**Hand-over note: bolt drive for parcel lockers**

The customer builds parcel lockers. A short lead screw throws each lock's bolt, and they need a DC gear motor to turn it: 300,000 a year.

**Running**
- 12 V on two wires, which they solder on. Swapping polarity reverses it, and it must start from any position.
- 700 to 900 rpm at the output, unloaded.
- 0.04 N m rated torque. The hub also puts 10 N sideways on the shaft, 6 mm in front of the mounting face.
- 50,000 cycles, about a second each way. Now and then it is reversed at full speed.
- Jams are rare. Their board will cut the supply, but they need a stall current from us.
- -10 to +50 °C, dry and dusty. No grease may reach the parcels.

**Fit**
- The bracket is 1.5 mm thick, with a 7 mm pilot hole and two M2.5 screws 15 mm apart. The screws enter our face by up to 3.5 mm.
- Their hub has a 4 mm D-bore, 3.5 mm over the flat. It grips from 3 to 9 mm in front of the face, and the shaft may reach 12 mm. End play at most 0.3 mm.
- Behind the bracket there is a 23 mm bore for the first 20 mm. Then comes a slot 23 mm wide, along the line of the screws, and 17 mm thick. It ends 60 mm behind the bracket, and our solder points must lie inside.
- 65 g at most: the lock rides on a sprung flap.

**Price**
Works cost should stay under 4 dollars.

**Who makes it**
We are a small-drives factory with moulding of plastic and metal powder, winding, turning, grinding, gear hobbing, die casting in zinc and aluminium, presswork, wire forming, milling, welding, heat treatment, plating and assembly lines. Our suppliers cover bearings, fasteners, magnets, seals, electronics, and strip, bar and tube in the usual metals.

---

**What the lock asks of the drive**

0.04 N m at about 800 rpm (84 rad/s) is 3.4 W at the shaft. I allow 7 W of input, or 0.6 A. The hard cases are a jam, a reversal at full speed in the cold, and the 10 N side load.

**1. A fast brushed motor with a reduction of 21**

Two wires and reversal by polarity point to a brushed motor; a brushless one needs a controller that the price won't carry. I plan for 17,000 rpm unloaded, an estimate to be tested. The motor constant is then 12 V / 1,780 rad/s = 0.0067 N m/A. Three 2.4 Ω coils in delta make 1.6 Ω, so a stall draws 7.5 A cold and about 6 A once the winding is at 80 °C. The cold rotor then gives 0.05 N m. Direct drive would therefore need four fifths of the stall torque just to meet the rating.

**2. Four equal spur stages**

- Two stages of 4.6 need a 64-tooth wheel beside a 14-tooth pinion. At module 0.25 the centres are 9.75 mm apart, and the wheel reaches far outside the 23 mm bore.
- Three stages of 14:39 reach 6.6 + 5.0 = 11.6 mm from the axis, against the bore's 11.5 mm. Module 0.2 would fit, but root stress rises by about a fifth at the same face width.
- A two-stage planetary set needs a toothed ring, two carriers and six planets.

Four meshes of 14:30 give (30/14)⁴ = 21.1. All centres are 5.5 mm, so the motor axis and two pins form an equilateral triangle. The train goes to pin one, pin two, pin one again, and back to the axis. One compound gear serves three times, which helps the price. Wheels reach 5.5 + 3.9 = 9.4 mm, inside a sleeve of 9.6 mm radius.

**3. Teeth for the rated load; a stall needs a coupling**

At rated torque the output wheel's teeth carry 0.04 N m / 3.75 mm = 10.7 N. That wheel is 2.3 mm wide; the others are 1.3 mm. The middle gear stands on a 1.9 mm spacer, low enough to pass under the wide wheel. With all axial play taken up, 2.0 mm of the last mesh still engages.

I estimate 95 MPa at the tooth root at full width. At a stall the rotor's 0.05 N m would become 1.05 N m without losses. I estimate that friction in four meshes leaves 0.6 N m, to be tested: 15 times the rating, or about 1,400 MPa, and 1,600 MPa over 2.0 mm. Gears are therefore 42CrMo4, hardened except for the motor pinion, which must stretch over its shaft.

The 2 mm pins are hardened 100Cr6, pressed into the rear plate and carried in the front plate. Held at one end only, a pin would bend 0.18 mm under the last mesh at stall: 170 N, 8.1 mm out.

**4. Two thick plates and a thin tube**

The customer's screws enter up to 3.5 mm. A 1 mm stamped plate would give them two turns of thread and hold the output bush over 1 mm only. The front plate is therefore 3.8 mm thick. Both plates are die-cast zinc, and the rear one carries two posts. The posts stop 0.15 mm short, so the two M2 screws clamp the steel sleeve, whose wall is 0.4 mm.

**5. An output end meant for the pilot hole**

A bought sintered bush, 5 mm long, has a 7 mm flange, which may not enter the bracket's 7 mm hole. One more cut brings it down to 6.9 mm, so that it centres the unit there with 0.1 mm of play. The shim and retaining ring in front are 6 mm and 5.2 mm across, so they pass the same hole. The output gear behind the bush and the ring in front leave 0.15 mm of end play.

**6. A flat-sided can**

The slot is 17 mm thick. A round can of that size, with the same magnet thickness, leaves a 9.6 mm rotor. A flat-sided can of 20.4 x 15.4 mm takes a 13 mm rotor, with the magnets against its two curved walls. Torque goes with diameter squared, so the round one gives about 55%.

The slot would allow 6 mm more length. Each millimetre adds about 1.4 g of core, copper, magnet and can, so filling it would break the 65 g limit. The can stays 32 mm long.

**7. Magnets for a cold reversal**

Reversing at full speed nearly doubles the voltage across the winding and draws about 14 A by estimate, 16 A at -10 °C. Ferrite is easiest to demagnetise when cold. Rare-earth magnets would cost more, so I take radially oriented ferrite arcs of a high-coercivity grade, Y30H-2. Dimples stop them, and glue and a hairpin spring hold them.

**8. Three poles, three segments, two leaves**

Three coils in delta start from any angle with the fewest pieces. Carbon brushes would need holders and springs; a bronze leaf is both brush and spring. Each leaf lies tangent to the commutator, so friction runs along it in both directions. Silver on leaves and segments, grease and a ring varistor serve contact life.

**9. An end cap held by folded steel**

The can's mouth is ironed from 0.5 to 0.3 mm, leaving a 0.2 mm shoulder. The brush carrier's blocks and the steel cover stand on it, and four stakes hold the cover. No screws are needed.

**How each family is made at 300,000 a year**

- Plates: cast with 1° draft on their outer walls; register, bush seat and pin seats cut in one holding per plate, because they set the gear centres.
- Gears: moulded from steel powder and sintered. The compound pinion runs right up to its wheel, leaving a hob no run-out.
- Sleeve: from drawn tube. Spacers: from brass bar. Gear pins and magnet spring: from wire.
- Output shaft: turned C45, flat milled, seats ground. Rotor shaft: hardened 420 stainless, with a 2.2 mm knurl to grip the core.
- Can and cover: drawn from DC01 with rounded corners, then zinc plated.
- Core: 34 interlocked laminations of 0.5 mm, with epoxy fused into the slots.
- Carrier, hub, segment ring and insulators: moulded PA6.
- Segments, terminals and brushes: stamped strip.
- Bought: bearings, bush, magnets, varistor, wire, screws, shim, ring and plastic washers. We turn down the bush's flange before pressing it in.

**Order of assembly**

1. Press the core on the rotor shaft; add insulators, commutator hub, segments and their ring.
2. Wind the coils and join them to the segments; add varistor, oil washer and spacer.
3. Fit front bearing, magnets and spring to the can, then magnetise.
4. Insert the rotor. Press on the pinion while the shaft's rear end is still open to an anvil.
5. Rivet brushes to terminals and stake these in the carrier. Spread the brushes with two pins through its 10 mm window, seat it, and draw the pins.
6. Add the cover with its bearing and thrust washer; stake the rim.
7. Press the gear pins into the rear plate and screw it to the can.
8. Stack gears and spacers with grease; add the sleeve.
9. Close with the front plate, already carrying bush, output shaft, gear, shim and ring. Tighten its two M2 screws and run both ways.

**Check against the brief**

| Target | Verdict |
|---|---|
| 700 to 900 rpm | 17,000 / 21.1 = 806 rpm; to be tested |
| Reversal, start from any position | Reversal met; the three-pole delta winding should start at every angle, to be tested |
| 0.04 N m | Carried by estimate: a stall gives 15 times as much, and at the rating the teeth see 95 MPa; to be tested |
| 10 N at 6 mm | 47 N mm at the ring groove gives 15 MPa; bush wear to be tested |
| 50,000 cycles | To be tested; brushes decide it |
| Full-speed reversal, -10 to +50 °C | Field on the cold magnets to be worked out, then tested |
| Dust | Can closed but for 0.15 mm gaps round the terminal blocks; to be tested |
| Stall current | 12 V / 1.6 Ω = 7.5 A with the rotor held at 20 °C, 8.5 A at -10 °C, about 6 A hot; less once the planned coupling slips; all to be tested |
| Rare jams | Not met: a stall may already break the output gear's teeth, and a bolt stopped dead at full speed is worse; see the end of this note |
| No escaping grease | Gears enclosed, mounting holes closed by the customer's screws; to be tested |
| Bracket | Met in nominal sizes: screws at 15 mm pitch in a 3.8 mm plate, 6.9 mm flange in the 7 mm pilot hole |
| Hub and shaft | Met: flat from 2.7 mm for a grip from 3 to 9 mm, shaft 10.2 mm proud of 12 mm allowed |
| End play 0.3 mm | Met: 0.15 mm |
| Bore and slot | Met: gearbox 20 x 17.3 mm in 23 x 20 mm, can 20.4 x 15.4 mm in 23 x 17 mm, lugs end at 54 mm of 60 mm |
| 65 g | Met: 58 g |
| 4 dollars | Not costed; served by the repeated gear, ferrite, leaf brushes and staked cover. To be worked out, coupling included, before release |

**Trade-offs I accept, but for one**

- There is no current limiter. A held stall burns the winding, so the board must cut it off.
- The output gear's press fit adds a steady root stress, up to 520 MPa by estimate. With a stall that makes at least 1,900 MPa, against about 1,650 MPa for moulded and hardened 42CrMo4. I don't accept this one: it stays open until a coupling replaces the press fit and slips well below 0.6 N m. Repeated stalls, a much higher stall torque or a dead stop from full speed are worse still.
- One short bush carries the whole side load. Its edge pressure is still to be worked out, and its wear is open.
- The motor has 0.1 mm of play in its register, which shifts the first mesh slightly.
- The can's M2 threads have a 0.35 mm wall and three turns. They need a pull test, and the 0.2 mm shoulder a push test.

**Stripped teeth**

A bolt that jams on the move can stop the drive dead and strip its gears. Before release, a slipping coupling must go between output gear and shaft, at added cost; its fit inside the 2.3 mm wide gear is to be worked out, and its slip torque to be tested. The board must then cut off at less than 6 A, because the coupling slips first, but let the short surge of a start or reversal pass.

The model doesn't have the coupling yet: its output gear is still pressed straight onto the shaft.

design.py (build123d, millimetres) builds the pieces and their assembly, and ends with product, the parts list, where each made piece names the folder of its shop programs. Its other words: bodies: what moves as one, the first standing still; joins: how the copies of a body hold; joints: a tree, each at 0 in the pose drawn; couples: gears, screws, belts and cables; order: each copy with the way it comes from, and how far; show: about six seconds of the product at work; stands: false if it is held, hung or bolted down; mounted: what a wall, door or bench holds; in_place: wound, tied or threaded where it sits; yearly: how many are made in a year; spec: the ratings, loads, sizes and flows of such a product.

FILE: design.py
"""DC gear motor, 12 V, 800 rpm: a 180-size brushed motor behind a 20 mm spur gearbox of 21 : 1."""
from math import acos, cos, pi, radians, sin, tan

from build123d import *


# Fits
RUN, PIN_PLAY = 0.03, 0.05  # play of a ground shaft in its bush, and of a gear on its pin
PRESS, BITE = 0.02, 0.08  # interference between ground or reamed faces, and of stamped or moulded pieces
GAP, BOND = 0.15, 0.03  # room beside moulded pieces, and a line of glue
END_PLAY = 0.05  # between output gear and bush, and between rotor shaft and thrust washer
DRAFT, ROOT_R = 1, 0.25  # of castings and mouldings

# Gearbox housing; heights run from the motor's face toward the output
BOX_D, REAR_T, SLEEVE_L, FRONT_T = 20, 3.6, 10.4, 3.3
BOX_L = REAR_T + SLEEVE_L + FRONT_T
EDGE = 0.3
SLEEVE_BORE, SLEEVE_EDGE = 19.2, 0.1
STEP_D, STEP_H = 19.1, 0.5  # locates each plate in the sleeve
FLOOR, ROOM = REAR_T + STEP_H, SLEEVE_L - 2 * STEP_H
RECESS_D, RECESS_H, SEAT_W = 18, 0.3, 11
POST_D, POST_PITCH, POST_H = 3.8, 15, ROOM - GAP  # the posts stop short, so that the screws clamp the sleeve
POSTS = [(0, POST_PITCH / 2), (0, -POST_PITCH / 2)]
POST_CORE_D, POST_CORE_H, POST_THREAD = 2.6, 3, 7.5  # depths
MOUNT_D, MOUNT_PITCH = 2.5, 15  # 20 mm gearbox face, 2 x M2.5, screws enter 3.5 at most
MOUNTS = [(MOUNT_PITCH / 2, 0), (-MOUNT_PITCH / 2, 0)]
SCREW_D, SCREW_P, SCREW_CLEAR = 2, 0.4, 2.2  # M2
BOX_SCREW_L, BOX_SCREW_HEAD, BOX_SCREW_H = 10, 3.8, 1.2  # ISO 7046
SINK_D, SINK_H = 4, BOX_SCREW_H + GAP  # the heads lie below the mounting face
MOTOR_SCREW_L, MOTOR_SCREW_HEAD, MOTOR_SCREW_H, MOTOR_SCREW_PITCH = 4, 3, 1, 13
MOTOR_SCREWS = [(MOTOR_SCREW_PITCH / 2, 0), (-MOTOR_SCREW_PITCH / 2, 0)]
POCKET_D, POCKET_H = 3.3, 1.5  # for the motor screws' heads
REGISTER_D, REGISTER_EDGE = 6.6, 0.4  # centres on the can's boss

# Gear train: four greased meshes of 14 : 30 bring 17,000 rpm down to 810
MODULE, PRESSURE_ANGLE, PINION_TEETH, WHEEL_TEETH, SHIFT, BACKLASH, TOOTH_ROOT_R = 0.25, 20, 14, 30, 0.4, 0.02, 0.1
CENTRES = MODULE * (PINION_TEETH + WHEEL_TEETH) / 2
PIN_D, PIN_Z, PIN_L, PIN_ANGLE = 2, 0.3, 15.5, 30  # the gears run greased on them, under 0.5 MPa m/s at rated torque
PIN_BORE = PIN_D + PRESS + PIN_PLAY
PIN_SEAT, PIN_HOLE_D, PIN_HOLE = 2.6, 1.85, 3.1  # blind, in the front plate
PINS = [(CENTRES * cos(radians(PIN_ANGLE)), side * CENTRES * sin(radians(PIN_ANGLE))) for side in (1, -1)]
GEAR_L, WHEEL_W, GEAR_HUB_D, GEAR_HUB_H = 4.5, 1.3, 2.7, 0.2
GEAR_PLAY = (ROOM - 2 * GEAR_L) / 4  # at each end of each gear
SPACER_L, SPACER_BORE = 1.9, 2.05  # the middle gear stands low, which leaves room for a wide output gear
LONG_SPACER_L = ROOM - SPACER_L - GEAR_L - 2 * GEAR_PLAY
GEAR_ZS = [FLOOR + GEAR_PLAY + z for z in (0, SPACER_L, ROOM / 2)]
MOTOR_PINION_W, MOTOR_PINION_BORE, OUT_GEAR_W, OUT_GEAR_BORE = 2.4, 1.98, 2.3, 3

# Output shaft, its bush and its ring
OUT_D, OUT_FLAT, OUT_PROUD, FLAT_L, FLAT_ANGLE, OUT_EDGE = 4, 3.5, 10.2, 7.5, 225, 0.3
BUSH_D, BUSH_L, FLANGE_D, FLANGE_T = 6, 5, 6.9, 1.1  # the flange, turned down from 7, enters the bracket's 7 mm pilot hole
SHIM_D, SHIM_T = 6, 0.2  # shim and ring pass through the bracket's pilot hole
CLIP_D, CLIP_T, GROOVE_D, GROOVE_W = 5.2, 0.4, 3.2, 0.5  # crescent ring for a 4 mm shaft
BUSH_Z = BOX_L + FLANGE_T - BUSH_L
OUT_Z = BUSH_Z - END_PLAY - OUT_GEAR_W
OUT_L = BOX_L + OUT_PROUD - OUT_Z
GROOVE_Z = BOX_L + FLANGE_T + SHIM_T - OUT_Z

# Can and cover; heights run from the motor's face toward the terminals
CAN_L, CAN_D, CAN_FLATS, SHEET = 32, 20.4, 15.4, 0.5
CAN_CORNER, CAN_NOSE = 2.5, 1.5  # the least radii that the draw allows
RIM_T, COVER_Z = 0.3, 30.7  # the mouth is ironed thin, which leaves a steel shoulder for cover and carrier
BEARING_D, BEARING_L, BEARING_EDGE, DRAW_R = 5.5, 2, 0.15, 0.2
BOSS_D, FRONT_BOSS_H, FRONT_HOLE = BEARING_D + 2 * SHEET, 2.6, 3  # front boss
COLLAR_D, COLLAR_H = 2.7, 0.7  # drawn inward and tapped for the motor screws
DIMPLE_Z, DIMPLE_R, DIMPLE_H = 3.5, 2.5, 0.35
STAKE_ANGLE, STAKE_W, STAKE_DENT, STAKE_LUG, STAKE_DROP = 32, 2.2, 0.15, 0.5, 0.3
COVER_PLAY, COVER_STEP_D, COVER_STEP_H, REAR_BOSS_H = 0.03, 12, 0.2, 2.7
THRUST_D, THRUST_T = 4.8, 0.2
THRUST_Z = COVER_Z + REAR_BOSS_H - THRUST_T

# Field: the radially oriented magnets are magnetised in the can, so that one turns north to the rotor and the other south
MAGNET_Z, MAGNET_L, MAGNET_ARC, AIR_GAP = DIMPLE_Z, 21, 120, 0.3
SPRING_WIRE, SPRING_LEG, SPRING_Z = 0.8, 19.5, 5.4
SPRING_Y = (CAN_FLATS - SPRING_WIRE) / 2 - SHEET  # the magnets' radial edges wedge it against a flat, away from the rotor
SPRING_R = (SPRING_Y * cos(radians(MAGNET_ARC / 2)) - SPRING_WIRE / 2) / sin(radians(MAGNET_ARC / 2))

# Rotor: three coils in delta; each is switched as its pole passes the middle of a magnet
POLES, POLE_ANGLE = 3, 90
BRUSH_ANGLE = 86  # from the middle of a magnet to where a bowed leaf touches; the commutator is turned by as much
RISER_ANGLES = [BRUSH_ANGLE + side * 180 / POLES for side in (-1, 1)]  # from a pole to the two risers of its coil
SHAFT_D, SHAFT_Z, SHAFT_EDGE, KNURL_D, KNURL_Z, KNURL_LEAD = 2, -5.7, 0.2, 2.2, 2, 0.4
SHAFT_L = THRUST_Z - END_PLAY - SHAFT_Z
CORE_D, CORE_Z, CORE_HUB_D, CORE_BORE, LAMINATION_T, LAMINATIONS = 13, 5.4, 4.2, KNURL_D - BITE, 0.5, 34
TOOTH_W, SLOT_D, SLOT_MOUTH = 2.2, 11.2, 2.2
PEG_D, PEG_H, PEG_R = 1, 0.25, 3.8  # half-sheared pegs lock the laminations into one stack
CORE_L = LAMINATIONS * LAMINATION_T  # the die counts the stack to within 0.25; its rear face is pressed to a gauge
INSULATOR_D, INSULATOR_T, LIP_H = 12.6, 0.8, 1
LINING = 0.15  # room for the epoxy that is fused onto the stack's slots; the insulators stand flush with it
COIL_BUILD, COIL_D, COIL_ARC = 2.1, 10.8, 114
LEAD_D, LEAD_R, LEAD_ANGLE, TAIL_L, TAIL_W, TAIL_T = 0.25, 3.7, 45, 1.4, 0.6, 0.4
ROTOR_SPACER_D, ROTOR_SPACER_BORE, ROTOR_SPACER_L = 3.2, 2.15, 4
ROTOR_SPACER_Z = 0.15  # pressed to a gauge, clear of the stack, it leaves the rotor 0.3 of end play
HUB_Z = CORE_Z + CORE_L + INSULATOR_T
HUB_D, HUB_L, HUB_FLANGE_D, HUB_FLANGE_Z, HUB_FLANGE_T, RIB_W = 3.6, 7.1, 5.8, 2.1, 0.8, 0.3
KNURL_L = HUB_Z + HUB_L - KNURL_Z
SEGMENT_T, SEGMENT_ARC, RISER_W, RISER_R, RISER_BEND = 0.3, 108, 1.2, 4.4, 0.3
COMMUTATOR_D = HUB_D + 2 * SEGMENT_T
RISER_Z = HUB_Z + HUB_FLANGE_Z + HUB_FLANGE_T
SEGMENT_L = HUB_Z + HUB_L - RISER_Z
RING_D, RING_T, RING_LIP_D = 6, 1.6, 7.2
VARISTOR_D, VARISTOR_BORE, VARISTOR_T = 8.6, 6.2, 0.6
OIL_WASHER_D, OIL_WASHER_BORE, OIL_WASHER_T = 5, 1.95, 0.3

# End cap
CARRIER_H, CARRIER_WALL, CARRIER_PLAY = 5.7, 0.8, 0.1  # the skirt shuts the magnet spring in, and stops 0.5 short of the magnets
CARRIER_Z = COVER_Z - CARRIER_H
WINDOW_D = 10  # two pins reach through it and lift the brushes' tips over the oil washer
BLOCK_X, BLOCK_W, BLOCK_H, BLOCK_R = 7, 4.2, 1.3, 0.6
TERMINAL_X, TERMINAL_T, TERMINAL_W, TERMINAL_Z, TERMINAL_L, EYE_D = 8.1, 0.3, 2.4, 27.4, 9.3, 1.2
SHOULDER_W, SHOULDER_L = 3.6, COVER_Z - CARRIER_WALL - TERMINAL_Z  # takes a pull on the lug
EAR_W, EAR_H, EAR_Z = 0.4, 0.5, COVER_Z + BLOCK_H - TERMINAL_Z  # staked over the block, they take a push
BRUSH_Z, BRUSH_W, BRUSH_T, BRUSH_TIP, BRUSH_BEND = 28.2, 1.5, 0.1, 3, 0.3
BRUSH_PRELOAD = 8  # degrees that the leaf is bent further than it sits: 0.08 N
FINGERS, FINGER_L, SLIT_W = 3, 7, 0.15
FINGER_PITCH = (BRUSH_W + SLIT_W) / FINGERS
RIVET_D, RIVET_H, RIVET_HOLE, RIVET_HEAD_D, RIVET_HEAD_H, RIVET_PITCH = 0.5, 0.18, 0.55, 0.7, 0.05, 1.8  # half-sheared from the terminal
RIVETS = [(side * RIVET_PITCH / 2, BRUSH_Z + BRUSH_W / 2 - TERMINAL_Z) for side in (1, -1)]

ON_FLOOR = (Align.CENTER, Align.CENTER, Align.MIN)
HANGING = (Align.CENTER, Align.CENTER, Align.MAX)


def ring(outside, bore, height, edge=0):
    with BuildPart() as part:
        Cylinder(outside / 2, height, align=ON_FLOOR)
        if edge:
            chamfer(part.edges().filter_by(GeomType.CIRCLE), edge)
        if bore:
            Hole(bore / 2)
    return part.part


def tip_diameter(teeth, shift):
    return MODULE * (teeth + 2 + 2 * shift)


def gear_outline(teeth, shift):
    """Involute teeth, the first on +x."""
    pitch, tip, alpha = MODULE * teeth / 2, tip_diameter(teeth, shift) / 2, radians(PRESSURE_ANGLE)
    base, root = pitch * cos(alpha), tip - 2.25 * MODULE
    thickness = MODULE * (pi / 2 + 2 * shift * tan(alpha)) - BACKLASH

    def flank(r, side):
        roll = acos(min(base / r, 1))
        angle = thickness / (2 * pitch) + tan(alpha) - alpha - tan(roll) + roll
        return r * cos(angle), side * r * sin(angle)

    with BuildSketch(mode=Mode.PRIVATE) as tooth:
        with BuildLine():
            for side in (1, -1):
                Polyline((0, 0), flank(base, side))
                ThreePointArc(flank(base, side), flank((base + tip) / 2, side), flank(tip, side))
            ThreePointArc(flank(tip, 1), (tip, 0), flank(tip, -1))
        make_face()
    with BuildSketch() as gear:
        Circle(root)
        with PolarLocations(0, teeth):
            add(tooth.sketch)
        fillet([v for v in gear.vertices() if abs(Vector(v).length - root) < 0.001], TOOTH_ROOT_R)
    return gear.sketch


def can_outline(inset=0):
    with BuildSketch() as outline:
        Circle(CAN_D / 2 - inset)
        Rectangle(2 * CAN_D, CAN_FLATS - 2 * inset, mode=Mode.INTERSECT)
        fillet([v for v in outline.vertices() if abs(v.Y) > 1], CAN_CORNER - inset)
    return outline.sketch


def pole_outline(outside, lining=0):
    """Three T-shaped poles, the first on +x; lining narrows the slots between them."""
    with BuildSketch() as poles:
        Circle(outside / 2)
        Circle(SLOT_D / 2 - lining, mode=Mode.SUBTRACT)
        with PolarLocations(SLOT_D / 2, POLES, start_angle=180 / POLES):
            Rectangle(outside / 2, SLOT_MOUTH, mode=Mode.SUBTRACT)
        with PolarLocations(0, POLES):
            Rectangle(SLOT_D / 2, TOOTH_W + 2 * lining, align=(Align.MIN, Align.CENTER))
        Circle(CORE_HUB_D / 2 + lining)
    return poles.sketch


def wedge(angle):
    """All that lies within half the angle of +x."""
    with BuildSketch() as sector:
        half_width = CAN_D * tan(radians(angle / 2))
        Polygon((0, 0), (CAN_D, -half_width), (CAN_D, half_width), align=None)
    return sector.sketch


def corner(sketch, x, y):
    return sketch.vertices().sort_by_distance((x, y, 0))[0]


def circle_at(part, radius, z):
    return [e for e in part.edges().filter_by(GeomType.CIRCLE)
            if abs(e.radius - radius) < 0.001 and abs(e.arc_center.Z - z) < 0.001]


# Gearbox

def rear_plate_casting():
    with BuildPart() as plate:
        with BuildSketch(Plane.XY.offset(REAR_T)):
            Circle(BOX_D / 2)
        extrude(amount=-REAR_T, taper=DRAFT)
        chamfer(plate.edges().group_by(Axis.Z)[0], SLEEVE_EDGE)
        with Locations((0, 0, REAR_T)):
            Cylinder(STEP_D / 2, STEP_H, align=ON_FLOOR)
        with BuildSketch(Plane.XY.offset(FLOOR)):
            with Locations(POSTS):
                Circle(POST_D / 2)
        extrude(amount=POST_H, taper=DRAFT)
        with BuildSketch():
            Circle(RECESS_D / 2)
            Rectangle(BOX_D, SEAT_W, mode=Mode.SUBTRACT)
        extrude(amount=RECESS_H, mode=Mode.SUBTRACT)
        with BuildSketch():
            with Locations(POSTS):
                Circle(POST_CORE_D / 2)
        extrude(amount=POST_CORE_H, taper=3 * DRAFT, mode=Mode.SUBTRACT)
        with Locations(Plane.XY.offset(FLOOR)), Locations(MOTOR_SCREWS):
            CounterBoreHole(SCREW_CLEAR / 2, POCKET_D / 2, POCKET_H)
        Cone(REGISTER_D / 2 + REGISTER_EDGE, REGISTER_D / 2 - EDGE, REGISTER_EDGE + EDGE,
             align=ON_FLOOR, mode=Mode.SUBTRACT)
    return plate.part


def make_rear_plate():
    with BuildPart() as plate:
        add(rear_plate_casting())
        Hole(REGISTER_D / 2)
        with Locations(PINS):
            Hole(PIN_D / 2)
        with Locations(Plane.XY.offset(FLOOR + POST_H)), Locations(POSTS):
            CounterBoreHole((SCREW_D - SCREW_P) / 2, SCREW_D / 2, POST_THREAD)
    return plate.part


def front_plate_casting():
    with BuildPart() as plate:
        with BuildSketch(Plane.XY.offset(STEP_H)):
            Circle(BOX_D / 2)
        extrude(amount=FRONT_T, taper=DRAFT)
        fillet(plate.edges().group_by(Axis.Z)[-1], EDGE)
        Cylinder(STEP_D / 2, STEP_H, align=ON_FLOOR)
        with Locations(Plane.XY.offset(STEP_H + FRONT_T - SINK_H + (SINK_D - SCREW_D) / 2)), Locations(POSTS):
            CounterSinkHole(SCREW_CLEAR / 2, SINK_D / 2, counter_sink_angle=90)
            Cylinder(SINK_D / 2, SINK_H, align=ON_FLOOR, mode=Mode.SUBTRACT)
    return plate.part


def make_front_plate():
    with BuildPart() as plate:
        add(front_plate_casting())
        Hole(BUSH_D / 2)
        with Locations(PINS):
            Cylinder(PIN_BORE / 2, PIN_SEAT, align=ON_FLOOR, mode=Mode.SUBTRACT)
            Cylinder(PIN_HOLE_D / 2, PIN_HOLE, align=ON_FLOOR, mode=Mode.SUBTRACT)
        with Locations(MOUNTS):
            Hole(MOUNT_D / 2)
    return plate.part


def make_sleeve():
    return ring(BOX_D, SLEEVE_BORE, SLEEVE_L, SLEEVE_EDGE)


def compound_gear_blank():
    with BuildPart() as gear:
        Cylinder(GEAR_HUB_D / 2, GEAR_HUB_H, align=ON_FLOOR)
        with BuildSketch(Plane.XY.offset(GEAR_HUB_H)):
            add(gear_outline(WHEEL_TEETH, -SHIFT))
        extrude(amount=WHEEL_W)
        with BuildSketch(Plane.XY.offset(GEAR_L)):
            add(gear_outline(PINION_TEETH, SHIFT))
        extrude(amount=GEAR_HUB_H + WHEEL_W - GEAR_L)
    return gear.part


def make_compound_gear():
    with BuildPart() as gear:
        add(compound_gear_blank())
        Hole(PIN_BORE / 2)
    return gear.part


def spur_gear(teeth, shift, width, bore):
    with BuildPart() as gear:
        with BuildSketch():
            add(gear_outline(teeth, shift))
            Circle(bore / 2, mode=Mode.SUBTRACT)
        extrude(amount=width)
    return gear.part


def make_motor_pinion():
    return spur_gear(PINION_TEETH, SHIFT, MOTOR_PINION_W, MOTOR_PINION_BORE)


def make_output_gear():
    return spur_gear(WHEEL_TEETH, -SHIFT, OUT_GEAR_W, OUT_GEAR_BORE)


def make_gear_spacer():
    return ring(GEAR_HUB_D, SPACER_BORE, SPACER_L)


def make_long_spacer():
    return ring(GEAR_HUB_D, SPACER_BORE, LONG_SPACER_L)


def make_output_shaft():
    with BuildPart() as shaft:
        Cylinder((OUT_GEAR_BORE + PRESS) / 2, OUT_GEAR_W, align=ON_FLOOR)
        with Locations((0, 0, OUT_GEAR_W)):
            Cylinder((OUT_D - RUN) / 2, OUT_L - OUT_GEAR_W, align=ON_FLOOR)
        chamfer(shaft.edges().group_by(Axis.Z)[-1], OUT_EDGE)
        chamfer(shaft.edges().group_by(Axis.Z)[0], SHAFT_EDGE)
        with BuildSketch(Plane.XY.offset(GROOVE_Z)):
            Circle(OUT_D)
            Circle(GROOVE_D / 2, mode=Mode.SUBTRACT)
        extrude(amount=GROOVE_W, mode=Mode.SUBTRACT)
        with Locations((OUT_FLAT - OUT_D / 2, 0, OUT_L)):
            Box(OUT_D, OUT_D, FLAT_L, align=(Align.MIN, Align.CENTER, Align.MAX), mode=Mode.SUBTRACT)
    return shaft.part


def make_output_bush():
    with BuildPart() as bush:
        Cylinder((BUSH_D + PRESS) / 2, BUSH_L, align=ON_FLOOR)  # s7, as sold
        chamfer(bush.edges().group_by(Axis.Z)[0], SHAFT_EDGE)
        with Locations((0, 0, BUSH_L - FLANGE_T)):
            Cylinder(FLANGE_D / 2, FLANGE_T, align=ON_FLOOR)
        Hole(OUT_D / 2)
    return bush.part


def make_shim():
    return ring(SHIM_D, OUT_D + 2 * RUN, SHIM_T)


def make_clip():
    with BuildPart() as clip:
        with BuildSketch():
            Circle(CLIP_D / 2)
            Circle(GROOVE_D / 2, mode=Mode.SUBTRACT)
            Rectangle(CLIP_D, 0.85 * GROOVE_D, align=(Align.MIN, Align.CENTER), mode=Mode.SUBTRACT)
            with Locations((GROOVE_D / 3, 0)):
                Rectangle(CLIP_D, CLIP_D, align=(Align.MIN, Align.CENTER), mode=Mode.SUBTRACT)
        extrude(amount=CLIP_T)
    return clip.part


def make_gear_pin():
    return ring(PIN_D + PRESS, 0, PIN_L, SHAFT_EDGE)


def make_gearbox_screw():
    with BuildPart() as screw:
        with BuildSketch(Plane.XZ):
            Polygon((0, 0), (0, -BOX_SCREW_L), (SCREW_D / 2, -BOX_SCREW_L), (SCREW_D / 2, -BOX_SCREW_H),
                    (BOX_SCREW_HEAD / 2, (BOX_SCREW_HEAD - SCREW_D) / 2 - BOX_SCREW_H), (BOX_SCREW_HEAD / 2, 0), align=None)
        revolve(axis=Axis.Z)
        with BuildSketch():  # cross recess
            Rectangle(SCREW_D, SCREW_D / 4)
            Rectangle(SCREW_D / 4, SCREW_D)
        extrude(amount=-SCREW_D / 3, mode=Mode.SUBTRACT)
    return screw.part


def make_motor_screw():
    with BuildPart() as screw:
        Cylinder(MOTOR_SCREW_HEAD / 2, MOTOR_SCREW_H, align=ON_FLOOR)
        fillet(screw.edges().group_by(Axis.Z)[-1], EDGE)
        with Locations((0, 0, -MOTOR_SCREW_L)):
            Cylinder(SCREW_D / 2, MOTOR_SCREW_L, align=ON_FLOOR)
        with BuildSketch(Plane.XY.offset(MOTOR_SCREW_H)):  # cross recess
            Rectangle(SCREW_D, SCREW_D / 4)
            Rectangle(SCREW_D / 4, SCREW_D)
        extrude(amount=-SCREW_D / 3, mode=Mode.SUBTRACT)
    return screw.part

# Stator

def can_form(inset, length=CAN_L):
    """All that lies within the can's outer face (inset 0) or inner face (inset SHEET)."""
    with BuildPart() as form:
        with BuildSketch(Plane.XY.offset(inset)):
            add(can_outline(inset))
        extrude(amount=length - inset)
        fillet(form.edges().group_by(Axis.Z)[0], CAN_NOSE - inset)
        with Locations((0, 0, inset - FRONT_BOSS_H)):
            Cylinder(BOSS_D / 2 - inset, FRONT_BOSS_H, align=ON_FLOOR)
        fillet(form.edges().group_by(Axis.Z)[0], DRAW_R + SHEET - inset)
        fillet(circle_at(form, BOSS_D / 2 - inset, inset), DRAW_R + inset)
    return form.part


def can_room(length=CAN_L):
    """The inside of the can, with the shoulder at its mouth, less the two collars."""
    with BuildPart() as room:
        add(can_form(SHEET, length))
        with BuildSketch(Plane.XY.offset(COVER_Z)):
            add(can_outline(RIM_T))
        extrude(amount=length - COVER_Z)
        with Locations(MOTOR_SCREWS):
            Cylinder(COLLAR_D / 2, SHEET + COLLAR_H, align=ON_FLOOR, mode=Mode.SUBTRACT)
    return room.part

def can_as_drawn():
    with BuildPart() as can:
        add(can_form(0))
        add(can_room(), mode=Mode.SUBTRACT)
        Hole(FRONT_HOLE / 2)
        with Locations(MOTOR_SCREWS):
            Hole(SCREW_D / 2)
    return can.part


def make_can():
    outer, inner = CAN_D / 2, CAN_D / 2 - SHEET
    with BuildPart() as can:
        add(can_as_drawn())
        for wall, mode in ((inner, Mode.ADD), (outer, Mode.SUBTRACT)):  # dimples that stop the magnets
            with BuildPart(mode=mode):
                with Locations((0, 0, DIMPLE_Z)), PolarLocations(wall - DIMPLE_H + DIMPLE_R, 2):
                    Sphere(DIMPLE_R, arc_size2=0, align=None)
                Cylinder(wall + SHEET / 2, CAN_L, mode=Mode.INTERSECT)
        for angle in (STAKE_ANGLE, 180 - STAKE_ANGLE, 180 + STAKE_ANGLE, -STAKE_ANGLE):  # stakes over the cover
            with Locations(Pos(0, 0, CAN_L) * Rot(0, 0, angle)):
                with Locations(Plane.YZ.offset(outer - STAKE_DENT)):
                    Cylinder(STAKE_W / 2, SHEET, align=ON_FLOOR, mode=Mode.SUBTRACT)
                with Locations((outer - RIM_T, 0)):
                    Box(STAKE_LUG, STAKE_W - SHEET, CAN_L - COVER_Z - SHEET, align=(Align.MAX, Align.CENTER, Align.MAX))
                    Box(STAKE_W, STAKE_W - SHEET, 2 * STAKE_DROP, mode=Mode.SUBTRACT)
    return can.part


def make_bearing():
    return ring(BEARING_D + 2 * PRESS, SHAFT_D + RUN, BEARING_L, BEARING_EDGE)  # sold oversize for a drawn boss


def make_magnet():
    with BuildPart() as magnet:
        with BuildSketch():
            add(can_outline(SHEET + BOND))
            Circle(CORE_D / 2 + AIR_GAP, mode=Mode.SUBTRACT)
            add(wedge(MAGNET_ARC), mode=Mode.INTERSECT)
        extrude(amount=MAGNET_L)
    return magnet.part


def make_magnet_spring():
    with BuildPart() as spring:
        with BuildLine(Plane.XZ):
            Line((SPRING_R, SPRING_LEG), (SPRING_R, 0))
            ThreePointArc((SPRING_R, 0), (0, -SPRING_R), (-SPRING_R, 0))
            Line((-SPRING_R, 0), (-SPRING_R, SPRING_LEG))
        with BuildSketch(Plane.XY.offset(SPRING_LEG)):
            with Locations((SPRING_R, 0)):
                Circle(SPRING_WIRE / 2)
        sweep()
    return spring.part


# Rotor

def make_rotor_shaft():
    with BuildPart() as shaft:
        add(ring(SHAFT_D, 0, SHAFT_L, SHAFT_EDGE))
        with BuildSketch(Plane.XZ):  # straight knurl with a lead-in at each end, drawn plain
            start, end = KNURL_Z - SHAFT_Z, KNURL_Z + KNURL_L - SHAFT_Z
            Polygon((SHAFT_D / 2, start), (KNURL_D / 2, start + KNURL_LEAD), (KNURL_D / 2, end - KNURL_LEAD), (SHAFT_D / 2, end), align=None)
        revolve(axis=Axis.Z)
    return shaft.part


def make_lamination():
    with BuildPart() as lamination:
        with BuildSketch():
            add(pole_outline(CORE_D))
            fillet([v for v in vertices() if abs(v.Y) > SHEET], LAMINATION_T / 2)
            Circle(CORE_BORE / 2, mode=Mode.SUBTRACT)
        extrude(amount=LAMINATION_T)
        with PolarLocations(PEG_R, POLES):
            Cylinder((PEG_D + PRESS) / 2, LAMINATION_T + PEG_H, align=ON_FLOOR)
            Cylinder(PEG_D / 2, PEG_H, align=ON_FLOOR, mode=Mode.SUBTRACT)
    return lamination.part


def make_core_insulator():
    with BuildPart() as insulator:
        with BuildSketch():
            add(pole_outline(INSULATOR_D, LINING))
            Circle(CORE_BORE / 2, mode=Mode.SUBTRACT)
        extrude(amount=INSULATOR_T + LIP_H)
        with Locations((0, 0, INSULATOR_T)):  # leaves a lip on each pole, which keeps the coil in
            Cylinder(SLOT_D / 2 - LINING, LIP_H, align=ON_FLOOR, mode=Mode.SUBTRACT)
        with PolarLocations(PEG_R, POLES):  # room for the last lamination's pegs
            Cylinder((PEG_D + GAP) / 2, PEG_H, align=ON_FLOOR, mode=Mode.SUBTRACT)
    return insulator.part


def make_coil():
    """100 turns round the pole on +x, with a lead to each of its two risers; z = 0 is the core's front face."""
    width, length = TOOTH_W + 2 * LINING, CORE_L + 2 * INSULATOR_T
    level, (near, far) = RISER_Z - CORE_Z - TAIL_T / 2, RISER_ANGLES
    with BuildPart() as coil:  # the turns are drawn as one block
        with BuildSketch(Plane.YZ), Locations((0, CORE_L / 2)):
            RectangleRounded(width + 2 * COIL_BUILD, length + 2 * COIL_BUILD, COIL_BUILD)
            Rectangle(width, length, mode=Mode.SUBTRACT)
        extrude(amount=CORE_D / 2)
        with BuildSketch():
            Circle(COIL_D / 2)
            Circle(CORE_HUB_D / 2 + LINING, mode=Mode.SUBTRACT)
            add(wedge(COIL_ARC), mode=Mode.INTERSECT)
        extrude(amount=2 * CORE_L, both=True, mode=Mode.INTERSECT)
        for angle, side in ((near, 1), (far, -1)):  # wrapped ends
            with Locations(Rot(0, 0, angle) * Pos(LEAD_R, side * TAIL_W / 2, level)):
                Box(TAIL_L, TAIL_W, TAIL_T)
        with Locations(Rot(0, 0, near) * Pos(LEAD_R, TAIL_W / 2, level)):
            Cylinder(LEAD_D / 2, level - CORE_L, align=HANGING)
        with BuildSketch(Plane.XZ.rotated((0, 0, LEAD_ANGLE))), Locations((LEAD_R, level)):  # the far lead runs round the hub
            Circle(LEAD_D / 2)
        revolve(axis=Axis.Z, revolution_arc=far - LEAD_ANGLE - 3)
        with Locations(Rot(0, 0, LEAD_ANGLE) * Pos(LEAD_R, 0, level + TAIL_T / 2)):
            Cylinder(TAIL_T / 2, level - CORE_L, align=HANGING)
    return coil.part


def make_commutator_hub():
    with BuildPart() as hub:
        with BuildSketch(Plane.XY.offset(HUB_FLANGE_Z)):
            Circle(HUB_FLANGE_D / 2)
        extrude(amount=HUB_FLANGE_T)
        Cylinder(HUB_D / 2, HUB_L, align=ON_FLOOR)
        for z in (HUB_FLANGE_Z, HUB_FLANGE_Z + HUB_FLANGE_T):
            fillet(circle_at(hub, HUB_D / 2, z), ROOT_R)
        with BuildSketch(Plane.XY.offset(HUB_FLANGE_Z)):  # ribs that key the segments, under the ring
            with PolarLocations(0, POLES, start_angle=180 / POLES):
                Rectangle(HUB_D, RIB_W, align=(Align.MIN, Align.CENTER))
            Circle(COMMUTATOR_D / 2, mode=Mode.INTERSECT)
        extrude(amount=HUB_FLANGE_T + RING_T)
        Hole(CORE_BORE / 2)
    return hub.part


def segment_form(offset):
    """The flanged round that a segment's inner face (offset 0) or outer face (offset SEGMENT_T) lies on."""
    r, reach = HUB_D / 2 + offset, 2 * RISER_R
    with BuildPart() as form:
        with BuildSketch(Plane.XZ) as section:
            Polygon((0, -reach), (reach, -reach), (reach, offset), (r, offset), (r, reach), (0, reach), align=None)
            fillet(corner(section, r, offset), RISER_BEND + SEGMENT_T - offset)
        revolve(axis=Axis.Z)
    return form.part


def segment_limits():
    """Trims the flanged round to a third of the commutator and one riser, on +x."""
    with BuildPart() as limits:
        with BuildSketch(Plane.XY.offset(SEGMENT_L)):
            add(wedge(SEGMENT_ARC))
        extrude(amount=SEGMENT_T + RISER_BEND - SEGMENT_L)
        Box(RISER_R, RISER_W, 2 * SEGMENT_L, align=(Align.MIN, Align.CENTER, Align.CENTER))
    return limits.part


def make_segment():
    with BuildPart() as segment:
        add(segment_form(SEGMENT_T))
        add(segment_limits(), mode=Mode.INTERSECT)
        add(segment_form(0), mode=Mode.SUBTRACT)
    return segment.part


def make_segment_ring():
    with BuildPart() as keeper:
        bore = COMMUTATOR_D - BITE
        add(ring(RING_D, bore, RING_T))
        add(ring(RING_LIP_D, bore, SEGMENT_T))  # seat of the varistor
        with PolarLocations(RISER_R / 2, POLES):
            Box(RISER_R, RISER_W + 2 * GAP, SEGMENT_T, align=ON_FLOOR, mode=Mode.SUBTRACT)
        Cone(bore / 2 + SEGMENT_T + RISER_BEND, bore / 2, SEGMENT_T + RISER_BEND, align=ON_FLOOR, mode=Mode.SUBTRACT)
    return keeper.part


def make_varistor():
    return ring(VARISTOR_D, VARISTOR_BORE, VARISTOR_T)


def make_rotor_spacer():
    return ring(ROTOR_SPACER_D, ROTOR_SPACER_BORE, ROTOR_SPACER_L)


def make_oil_washer():
    return ring(OIL_WASHER_D, OIL_WASHER_BORE, OIL_WASHER_T)


# End cap

def make_brush_carrier():
    inset, floor, lean = SHEET + CARRIER_PLAY, CARRIER_H - CARRIER_WALL, tan(radians(DRAFT / 2))
    with BuildPart() as carrier:
        for top, wall, draft, mode in ((CARRIER_H, 0, lean, Mode.ADD), (floor, CARRIER_WALL, -lean, Mode.SUBTRACT)):
            for z in (0, top):
                with BuildSketch(Plane.XY.offset(z)):
                    add(can_outline(inset + wall + (top - z) * draft))
            loft(mode=mode)
        fillet(carrier.edges().group_by(Axis.Z)[-2], ROOT_R)
        with BuildSketch(Plane.XY.offset(CARRIER_H)):  # blocks that insulate the terminals from the cover, and stand on the can's shoulder
            add(can_outline(RIM_T + COVER_PLAY))
            Rectangle(2 * CAN_D, BLOCK_W, mode=Mode.INTERSECT)
            Rectangle(2 * BLOCK_X, CAN_D, mode=Mode.SUBTRACT)
            fillet(vertices().filter_by_position(Axis.X, -BLOCK_X - GAP, BLOCK_X + GAP), BLOCK_R)
        extrude(amount=BLOCK_H)
        Hole(WINDOW_D / 2)
        with BuildSketch(Plane.XY.offset(floor)):
            with PolarLocations(TERMINAL_X + TERMINAL_T / 2, 2):
                Rectangle(TERMINAL_T, TERMINAL_W - BITE)
        extrude(amount=CARRIER_WALL + BLOCK_H, mode=Mode.SUBTRACT)
    return carrier.part


def terminal_blank():
    with BuildPart() as terminal:
        with BuildSketch(Plane.YZ):
            Rectangle(TERMINAL_W, TERMINAL_L - TERMINAL_W / 2, align=(Align.CENTER, Align.MIN))
            Rectangle(SHOULDER_W, SHOULDER_L, align=(Align.CENTER, Align.MIN))
            with Locations((0, TERMINAL_L - TERMINAL_W / 2)):
                Circle(TERMINAL_W / 2)
                Circle(EYE_D / 2, mode=Mode.SUBTRACT)
        extrude(amount=TERMINAL_T)
        for x, mode in ((0, Mode.ADD), (TERMINAL_T, Mode.SUBTRACT)):
            with Locations(Plane.YZ.offset(x)), Locations(RIVETS):
                Cylinder(RIVET_D / 2, RIVET_H, align=HANGING, mode=mode)
    return terminal.part


def make_terminal():
    with BuildPart() as terminal:
        add(terminal_blank())
        with BuildSketch(Plane.YZ), Locations((0, EAR_Z + EAR_H / 2)):  # ears
            Rectangle(TERMINAL_W + 2 * EAR_W, EAR_H)
        extrude(amount=TERMINAL_T)
        with BuildSketch(Plane.YZ), Locations((0, EAR_Z + 1.5 * EAR_H)), GridLocations(TERMINAL_W, 0, 2, 1):  # the notches they come from
            Rectangle(2 * EAR_W, EAR_H)
        extrude(amount=TERMINAL_T, mode=Mode.SUBTRACT)
        with Locations(Plane.YZ.offset(-BRUSH_T)), Locations(RIVETS):  # the rivets, spread over the brush's foot
            Cylinder(RIVET_D, RIVET_H, align=HANGING, mode=Mode.SUBTRACT)
            Cylinder(RIVET_HEAD_D / 2, RIVET_HEAD_H, align=HANGING)
    return terminal.part


def make_brush():
    """A straight leaf, tangent to the commutator, so that friction runs along it either way; it ends in three fingers."""
    foot, leaf = TERMINAL_X - BRUSH_T / 2, (COMMUTATOR_D + BRUSH_T) / 2
    with BuildPart() as brush:
        with BuildSketch():
            with BuildLine():
                FilletPolyline((foot, -SHOULDER_W / 2), (foot, leaf), (-BRUSH_TIP, leaf), radius=BRUSH_BEND + BRUSH_T / 2)
            trace(line_width=BRUSH_T)
        extrude(amount=BRUSH_W)
        with BuildSketch(Plane.XZ), Locations((-BRUSH_TIP, BRUSH_W / 2)), GridLocations(0, FINGER_PITCH, 1, FINGERS - 1):
            SlotOverall(2 * FINGER_L, SLIT_W)
        extrude(amount=-COMMUTATOR_D, mode=Mode.SUBTRACT)
        with Locations(Plane.YZ.offset(TERMINAL_X)), Locations([(y, BRUSH_W / 2) for y, _ in RIVETS]):
            Hole(RIVET_HOLE / 2, 2 * BRUSH_T)
    return brush.part


def cover_form(depth):
    """All that lies under the cover's outer face (depth 0) or inner face (depth SHEET)."""
    face, boss = SHEET - depth, BOSS_D / 2 - depth
    step, top = face + COVER_STEP_H, face + REAR_BOSS_H
    rim = COVER_STEP_D / 2 - depth / 4
    with BuildPart() as form:
        with BuildSketch(Plane.XZ) as section:
            Polygon((0, -CAN_D / 4), (CAN_D, -CAN_D / 4), (CAN_D, face), (rim + SHEET, face),
                    (rim, step), (boss, step), (boss, top), (0, top), align=None)
            fillet([corner(section, rim + SHEET, face), corner(section, boss, step)], DRAW_R + depth)
            fillet([corner(section, rim, step), corner(section, boss, top)], DRAW_R + SHEET - depth)
        revolve(axis=Axis.Z)
    return form.part


def cover_outline():
    with BuildSketch() as outline:
        add(can_outline(RIM_T + COVER_PLAY))
        with PolarLocations(BLOCK_X - GAP, 2):
            RectangleRounded(CAN_D, BLOCK_W + 2 * GAP, BLOCK_R + GAP, align=(Align.MIN, Align.CENTER), mode=Mode.SUBTRACT)
    return outline.sketch


def make_rear_cover():
    with BuildPart() as cover:
        extrude(cover_outline(), amount=REAR_BOSS_H + SHEET)
        add(cover_form(0), mode=Mode.INTERSECT)
        add(cover_form(SHEET), mode=Mode.SUBTRACT)
    return cover.part


def make_thrust_washer():
    return ring(THRUST_D, 0, THRUST_T)


def meshed(driver_angle, bearing):
    """How a wheel stands in mesh with a pinion at driver_angle; bearing points from pinion to wheel."""
    return bearing + 180 + 180 / WHEEL_TEETH - (driver_angle - bearing) * PINION_TEETH / WHEEL_TEETH


MOTOR = Pos(0, 0, BOX_D / 2) * Plane.YZ.location
BOX = MOTOR * Rot(180, 0, 0)
POLE_ANGLES = [POLE_ANGLE + k * 360 / POLES for k in range(POLES)]
GEAR_ANGLES = [0]
for line_of_centres in (PIN_ANGLE, -90, 90, 180 + PIN_ANGLE):
    GEAR_ANGLES.append(meshed(GEAR_ANGLES[-1], line_of_centres))


def at(frame, z, angle=0, xy=(0, 0)):
    return frame * Pos(*xy, z) * Rot(0, 0, angle)


if __name__ == "__main__":
    gear, pin, box_screw, motor_screw = make_compound_gear(), make_gear_pin(), make_gearbox_screw(), make_motor_screw()
    bearing, magnet, lamination, insulator = make_bearing(), make_magnet(), make_lamination(), make_core_insulator()
    coil, segment, terminal, brush = make_coil(), make_segment(), make_terminal(), make_brush()

    assembly = Compound(children=[
        BOX * make_rear_plate(),  # Rear plate-1
        at(BOX, REAR_T) * make_sleeve(),  # Sleeve-1
        at(BOX, FLOOR + ROOM) * make_front_plate(),  # Front plate-1
        *[at(BOX, BOX_L - SINK_H + BOX_SCREW_H, xy=xy) * box_screw for xy in POSTS],  # Gearbox screw
        *[at(BOX, FLOOR - POCKET_H, xy=xy) * motor_screw for xy in MOTOR_SCREWS],  # Motor screw
        *[at(BOX, PIN_Z, xy=xy) * pin for xy in PINS],  # Gear pin
        at(BOX, -SHAFT_Z - MOTOR_PINION_W) * make_motor_pinion(),  # Motor pinion-1
        *[at(BOX, z, GEAR_ANGLES[k + 1], PINS[k % 2]) * gear for k, z in enumerate(GEAR_ZS)],  # Compound gear
        at(BOX, FLOOR, xy=PINS[1]) * make_gear_spacer(),  # Gear spacer-1
        at(BOX, FLOOR + ROOM - LONG_SPACER_L, xy=PINS[1]) * make_long_spacer(),  # Long spacer-1
        at(BOX, OUT_Z, GEAR_ANGLES[4]) * make_output_gear(),  # Output gear-1
        at(BOX, OUT_Z, FLAT_ANGLE) * make_output_shaft(),  # Output shaft-1
        at(BOX, BUSH_Z) * make_output_bush(),  # Output bush-1
        at(BOX, BOX_L + FLANGE_T) * make_shim(),  # Shim-1
        at(BOX, OUT_Z + GROOVE_Z + GROOVE_W - CLIP_T) * make_clip(),  # Retaining ring-1
        MOTOR * make_can(),  # Can-1
        *[at(MOTOR, z) * bearing for z in (SHEET - FRONT_BOSS_H, THRUST_Z - BEARING_L)],  # Bearing
        *[at(MOTOR, MAGNET_Z, angle) * magnet for angle in (0, 180)],  # Magnet
        at(MOTOR, SPRING_Z, xy=(0, SPRING_Y)) * make_magnet_spring(),  # Magnet spring-1
        at(MOTOR, SHAFT_Z) * make_rotor_shaft(),  # Rotor shaft-1
        *[at(MOTOR, CORE_Z + k * LAMINATION_T, POLE_ANGLE) * lamination for k in range(LAMINATIONS)],  # Lamination
        at(MOTOR, CORE_Z, POLE_ANGLE) * Rot(180, 0, 0) * insulator,  # Core insulator-1
        at(MOTOR, CORE_Z + CORE_L, POLE_ANGLE) * insulator,  # Core insulator-2
        *[at(MOTOR, CORE_Z, angle) * coil for angle in POLE_ANGLES],  # Coil
        at(MOTOR, ROTOR_SPACER_Z) * make_rotor_spacer(),  # Rotor spacer-1
        at(MOTOR, HUB_Z, POLE_ANGLE + RISER_ANGLES[0]) * make_commutator_hub(),  # Commutator hub-1
        *[at(MOTOR, RISER_Z, angle + RISER_ANGLES[0]) * segment for angle in POLE_ANGLES],  # Segment
        at(MOTOR, RISER_Z, POLE_ANGLE + RISER_ANGLES[0]) * make_segment_ring(),  # Segment ring-1
        at(MOTOR, RISER_Z + SEGMENT_T) * make_varistor(),  # Varistor-1
        at(MOTOR, HUB_Z + HUB_L) * make_oil_washer(),  # Oil washer-1
        at(MOTOR, CARRIER_Z) * make_brush_carrier(),  # Brush carrier-1
        *[at(MOTOR, TERMINAL_Z, angle) * Pos(TERMINAL_X, 0, 0) * terminal for angle in (0, 180)],  # Terminal
        *[at(MOTOR, BRUSH_Z, angle) * brush for angle in (0, 180)],  # Brush
        at(MOTOR, THRUST_Z) * make_thrust_washer(),  # Thrust washer-1
        at(MOTOR, COVER_Z) * make_rear_cover(),  # Rear cover-1
    ])


def copies(name, count):
    return [f"{name}-{k + 1}" for k in range(count)]


def made(folder, material, finish, **more):
    return {"folder": folder, "material": material, "finish": finish, **more}


def bought(name, material, finish, **more):
    return {"bought": name, "material": material, "finish": finish, **more}


def thread(male, d, pitch, xy, start, end):
    return {"male": male, "d": d, "pitch": pitch, "from": [*xy, start], "to": [*xy, end]}


def hinge(name, xy=(0, 0)):
    return {"name": name, "type": "hinge", "on": "frame", "moves": name,
            "at": list(at(BOX, 0, xy=xy).position), "axis": [1, 0, 0]}


def put(names, way, travel):
    return {"put": names if isinstance(names, list) else [names], "from": way, "travel": travel}

FRONT, REAR = [-1, 0, 0], [1, 0, 0]
STAGE = -PINION_TEETH / WHEEL_TEETH
RATED_TORQUE = 0.04  # N m, at 0.6 A; the user's drive must cut off a stall, which draws 6 A

product = {
    "name": "DC gear motor, 20 mm, 12 V, 800 rpm",
    "yearly": 300000,
    "pieces": {
        "Rear plate": made("rear_plate", "zinc", "zinc",
                           threads=[thread(False, SCREW_D, SCREW_P, xy, FLOOR + POST_H, FLOOR + POST_H - POST_THREAD) for xy in POSTS]),
        "Front plate": made("front_plate", "zinc", "zinc"),
        "Sleeve": made("sleeve", "mild steel S235", "zinc steel"),
        "Motor pinion": made("motor_pinion", "alloy steel 42CrMo4", "steel"),
        "Compound gear": made("compound_gear", "alloy steel 42CrMo4", "blackened steel"),
        "Output gear": made("output_gear", "alloy steel 42CrMo4", "steel"),
        "Gear pin": made("gear_pin", "bearing steel 100Cr6", "ground steel"),
        "Gear spacer": made("gear_spacer", "brass C360", "brass"),
        "Long spacer": made("long_spacer", "brass C360", "brass"),
        "Output shaft": made("output_shaft", "steel C45", "dark steel"),
        "Can": made("can", "steel DC01", "zinc steel", set=True,  # only the stakes are struck after fitting, the dimples before
                    threads=[thread(False, SCREW_D, SCREW_P, xy, 0, SHEET + COLLAR_H) for xy in MOTOR_SCREWS]),
        "Rear cover": made("rear_cover", "steel DC01", "zinc steel"),
        "Magnet spring": made("magnet_spring", "spring steel", "steel", flexible=True),
        "Rotor shaft": made("rotor_shaft", "stainless steel 420", "ground steel"),
        "Lamination": made("lamination", "electrical steel M400-50A", "steel"),  # the strip comes with its insulating coat
        "Core insulator": made("core_insulator", "PA6", "white plastic"),
        "Commutator hub": made("commutator_hub", "PA6", "black plastic"),
        "Segment": made("segment", "copper", "silver"),
        "Segment ring": made("segment_ring", "PA6", "white plastic"),
        "Rotor spacer": made("rotor_spacer", "brass C360", "brass"),
        "Brush carrier": made("brush_carrier", "PA6", "#b8894e plastic"),
        "Terminal": made("terminal", "brass C260", "silver", set=True),
        "Brush": made("brush", "phosphor bronze", "silver", flexible=True),
        "Gearbox screw": bought("countersunk screw ISO 7046 M2 x 10, with locking patch", "steel", "zinc steel",
                                threads=[thread(True, SCREW_D, SCREW_P, (0, 0), -BOX_SCREW_H, -BOX_SCREW_L)]),
        "Motor screw": bought("miniature pan screw M2 x 4, head 3, cross recess", "steel", "zinc steel",
                              threads=[thread(True, SCREW_D, SCREW_P, (0, 0), 0, -MOTOR_SCREW_L)]),
        "Output bush": bought("flanged sintered bush 4 x 6 x 5, flange 7 x 1.1, turned down to 6.9", "sintered bronze, oil-soaked", "bronze"),
        "Shim": bought("steel shim washer 4 x 6 x 0.2", "steel", "steel"),
        "Retaining ring": bought("crescent retaining clip for a 4 mm shaft, groove 3.2, 5.2 x 0.4", "spring steel", "blackened steel", flexible=True),
        "Bearing": bought("sintered bronze bush 2 x 5.5 x 2", "sintered bronze, oil-soaked", "bronze"),
        "Magnet": bought("ferrite arc magnet for a 180-size motor, Y30H-2 (0.395 to 0.415 T, HcJ from 310 kA/m), radially oriented, supplied unmagnetised", "ferrite", "dark grey", grams=4.8),
        "Coil": bought("enamelled copper wire 0.21 mm, 100 turns", "copper", "copper", grams=1.5),
        "Varistor": bought("ring varistor 8.6 x 6.2 x 0.6, three electrodes, 18 V", "ceramic", "dark grey", grams=0.1),
        "Oil washer": bought("nylon oil-stop washer 1.95 x 5 x 0.3", "nylon", "white plastic"),
        "Thrust washer": bought("nylon thrust disc 4.8 x 0.2", "nylon", "black plastic"),
    },
    "bodies": {
        "frame": ["Can-1"],  # shim and gear spacers lie loose in it
        "rotor": ["Rotor shaft-1", "Motor pinion-1", "Rotor spacer-1", "Commutator hub-1", "Segment ring-1", "Varistor-1", "Oil washer-1",
                  *copies("Lamination", LAMINATIONS), *copies("Core insulator", 2), *copies("Coil", POLES), *copies("Segment", POLES)],
        "first gear": ["Compound gear-1"],
        "second gear": ["Compound gear-2"],
        "third gear": ["Compound gear-3"],
        "output": ["Output shaft-1", "Output gear-1", "Retaining ring-1"],
    },
    "joins": [
        *[[name, "Rear plate-1", "press"] for name in copies("Gear pin", 2)],
        ["Output bush-1", "Front plate-1", "press"],
        ["Output gear-1", "Output shaft-1", "press"],
        ["Retaining ring-1", "Output shaft-1", "snap"],
        ["Bearing-1", "Can-1", "press"],
        *[[name, "Can-1", "glue"] for name in copies("Magnet", 2)],
        ["Bearing-2", "Rear cover-1", "press"],
        ["Can-1", "Rear cover-1", "stake"],
        *[[name, "Rotor shaft-1", "press"] for name in
          ["Motor pinion-1", "Rotor spacer-1", "Commutator hub-1", "Oil washer-1", *copies("Core insulator", 2), *copies("Lamination", LAMINATIONS)]],
        *[[f"Lamination-{k}", f"Lamination-{k + 1}", "press"] for k in range(1, LAMINATIONS)],  # pegs in pits
        ["Segment ring-1", "Commutator hub-1", "press"],  # it grips the hub's ribs and the three segments between them
        *[["Varistor-1", name, "solder"] for name in copies("Segment", POLES)],
        *[[f"Coil-{k + 1}", f"Segment-{j % POLES + 1}", "solder"] for k in range(POLES) for j in (k, k + 1)],  # delta
        *[[f"Terminal-{k}", "Brush carrier-1", "stake"] for k in (1, 2)],
        *[[f"Terminal-{k}", f"Brush-{k}", "stake"] for k in (1, 2)],
    ],
    "joints": [hinge("rotor"), hinge("first gear", PINS[0]), hinge("second gear", PINS[1]), hinge("third gear", PINS[0]), hinge("output")],
    "couples": [
        {"follows": "first gear", "drive": "rotor", "ratio": STAGE, "between": ["Compound gear-1", "Motor pinion-1"]},
        {"follows": "second gear", "drive": "first gear", "ratio": STAGE, "between": ["Compound gear-2", "Compound gear-1"]},
        {"follows": "third gear", "drive": "second gear", "ratio": STAGE, "between": ["Compound gear-3", "Compound gear-2"]},
        {"follows": "output", "drive": "third gear", "ratio": STAGE, "between": ["Output gear-1", "Compound gear-3"]},
    ],
    "order": [
        {"group": "stack", "steps": [put(name, REAR, 2) for name in copies("Lamination", LAMINATIONS)]},  # in the blanking die; then the slots are coated
        {"group": "rotor", "steps": [
            {"put": ["Rotor shaft-1"]},
            put("@stack", FRONT, 30),
            put("Core insulator-1", FRONT, 22),
            put("Core insulator-2", REAR, 22),
            put("Commutator hub-1", REAR, 12),
            put(copies("Segment", POLES), REAR, 10),
            put("Segment ring-1", REAR, 10),
            *[{"put": [name], "in_place": "wound"} for name in copies("Coil", POLES)],
            put("Varistor-1", REAR, 10),
            put("Oil washer-1", REAR, 6),
            put("Rotor spacer-1", FRONT, 12)]},
        *[{"group": f"contact {k}", "steps": [{"put": [f"Brush-{k}"]}, put(f"Terminal-{k}", [0, side, 0], 2)]} for k, side in ((1, 1), (2, -1))],
        {"group": "brush gear", "steps": [
            {"put": ["Brush carrier-1"]},
            put("@contact 1", FRONT, 14),
            put("@contact 2", FRONT, 14)]},
        {"group": "cover", "steps": [
            {"put": ["Rear cover-1"]},
            put("Thrust washer-1", FRONT, 5),
            put("Bearing-2", FRONT, 5)]},
        {"group": "output", "steps": [
            {"put": ["Front plate-1"]},
            put("Output bush-1", FRONT, 8),
            put("Output shaft-1", REAR, 18),
            put("Output gear-1", REAR, 5),
            put("Shim-1", FRONT, 12),
            put("Retaining ring-1", [0, -1, 0], 10)]},
        {"group": "gear frame", "steps": [{"put": ["Rear plate-1"]}, put(copies("Gear pin", 2), FRONT, 18)]},
        {"put": ["Can-1"]},
        put("Bearing-1", REAR, 36),
        put(copies("Magnet", 2), REAR, 32),
        put("Magnet spring-1", REAR, 32),  # then the can goes between the poles of the magnetiser
        put("@rotor", REAR, 42),
        put("Motor pinion-1", FRONT, 5),  # while the shaft's rear end can stand on the press's anvil
        put("@brush gear", REAR, 12),  # on the spreader's pins, which are then drawn back through the window; the commutator is greased
        put("@cover", REAR, 8),
        put("@gear frame", FRONT, 10),
        put(copies("Motor screw", 2), FRONT, 18),
        *[put(name, FRONT, 15) for name in ("Compound gear-1", "Gear spacer-1", "Compound gear-2", "Compound gear-3", "Long spacer-1")],
        put("Sleeve-1", FRONT, 15),
        put("@output", FRONT, 8),
        put(copies("Gearbox screw", 2), FRONT, 22),
    ],
    "show": [{"move": {"rotor": round(360 / STAGE ** 4)}, "seconds": 3, "steady": True},
             {"move": {"rotor": 0}, "seconds": 3, "steady": True}],
    "stands": False,
    "mounted": ["Front plate-1"],
    "spec": {
        "volts": 12, "watts": 7,
        "size": [OUT_PROUD + BOX_L + TERMINAL_Z + TERMINAL_L, CAN_D, BOX_D], "grams": 58,
        "mates": [["Front plate-1", "M2.5"]],
        "work": [{"drive": "rotor", "by": "motor", "out": "output", "newtons": 1000 * RATED_TORQUE, "rated": 3}],
        "loads": [{"joint": "output", "newton_metres": RATED_TORQUE}, {"on": "Output shaft-1", "newtons": 10, "way": [0, 0, -1]}],
    },
}
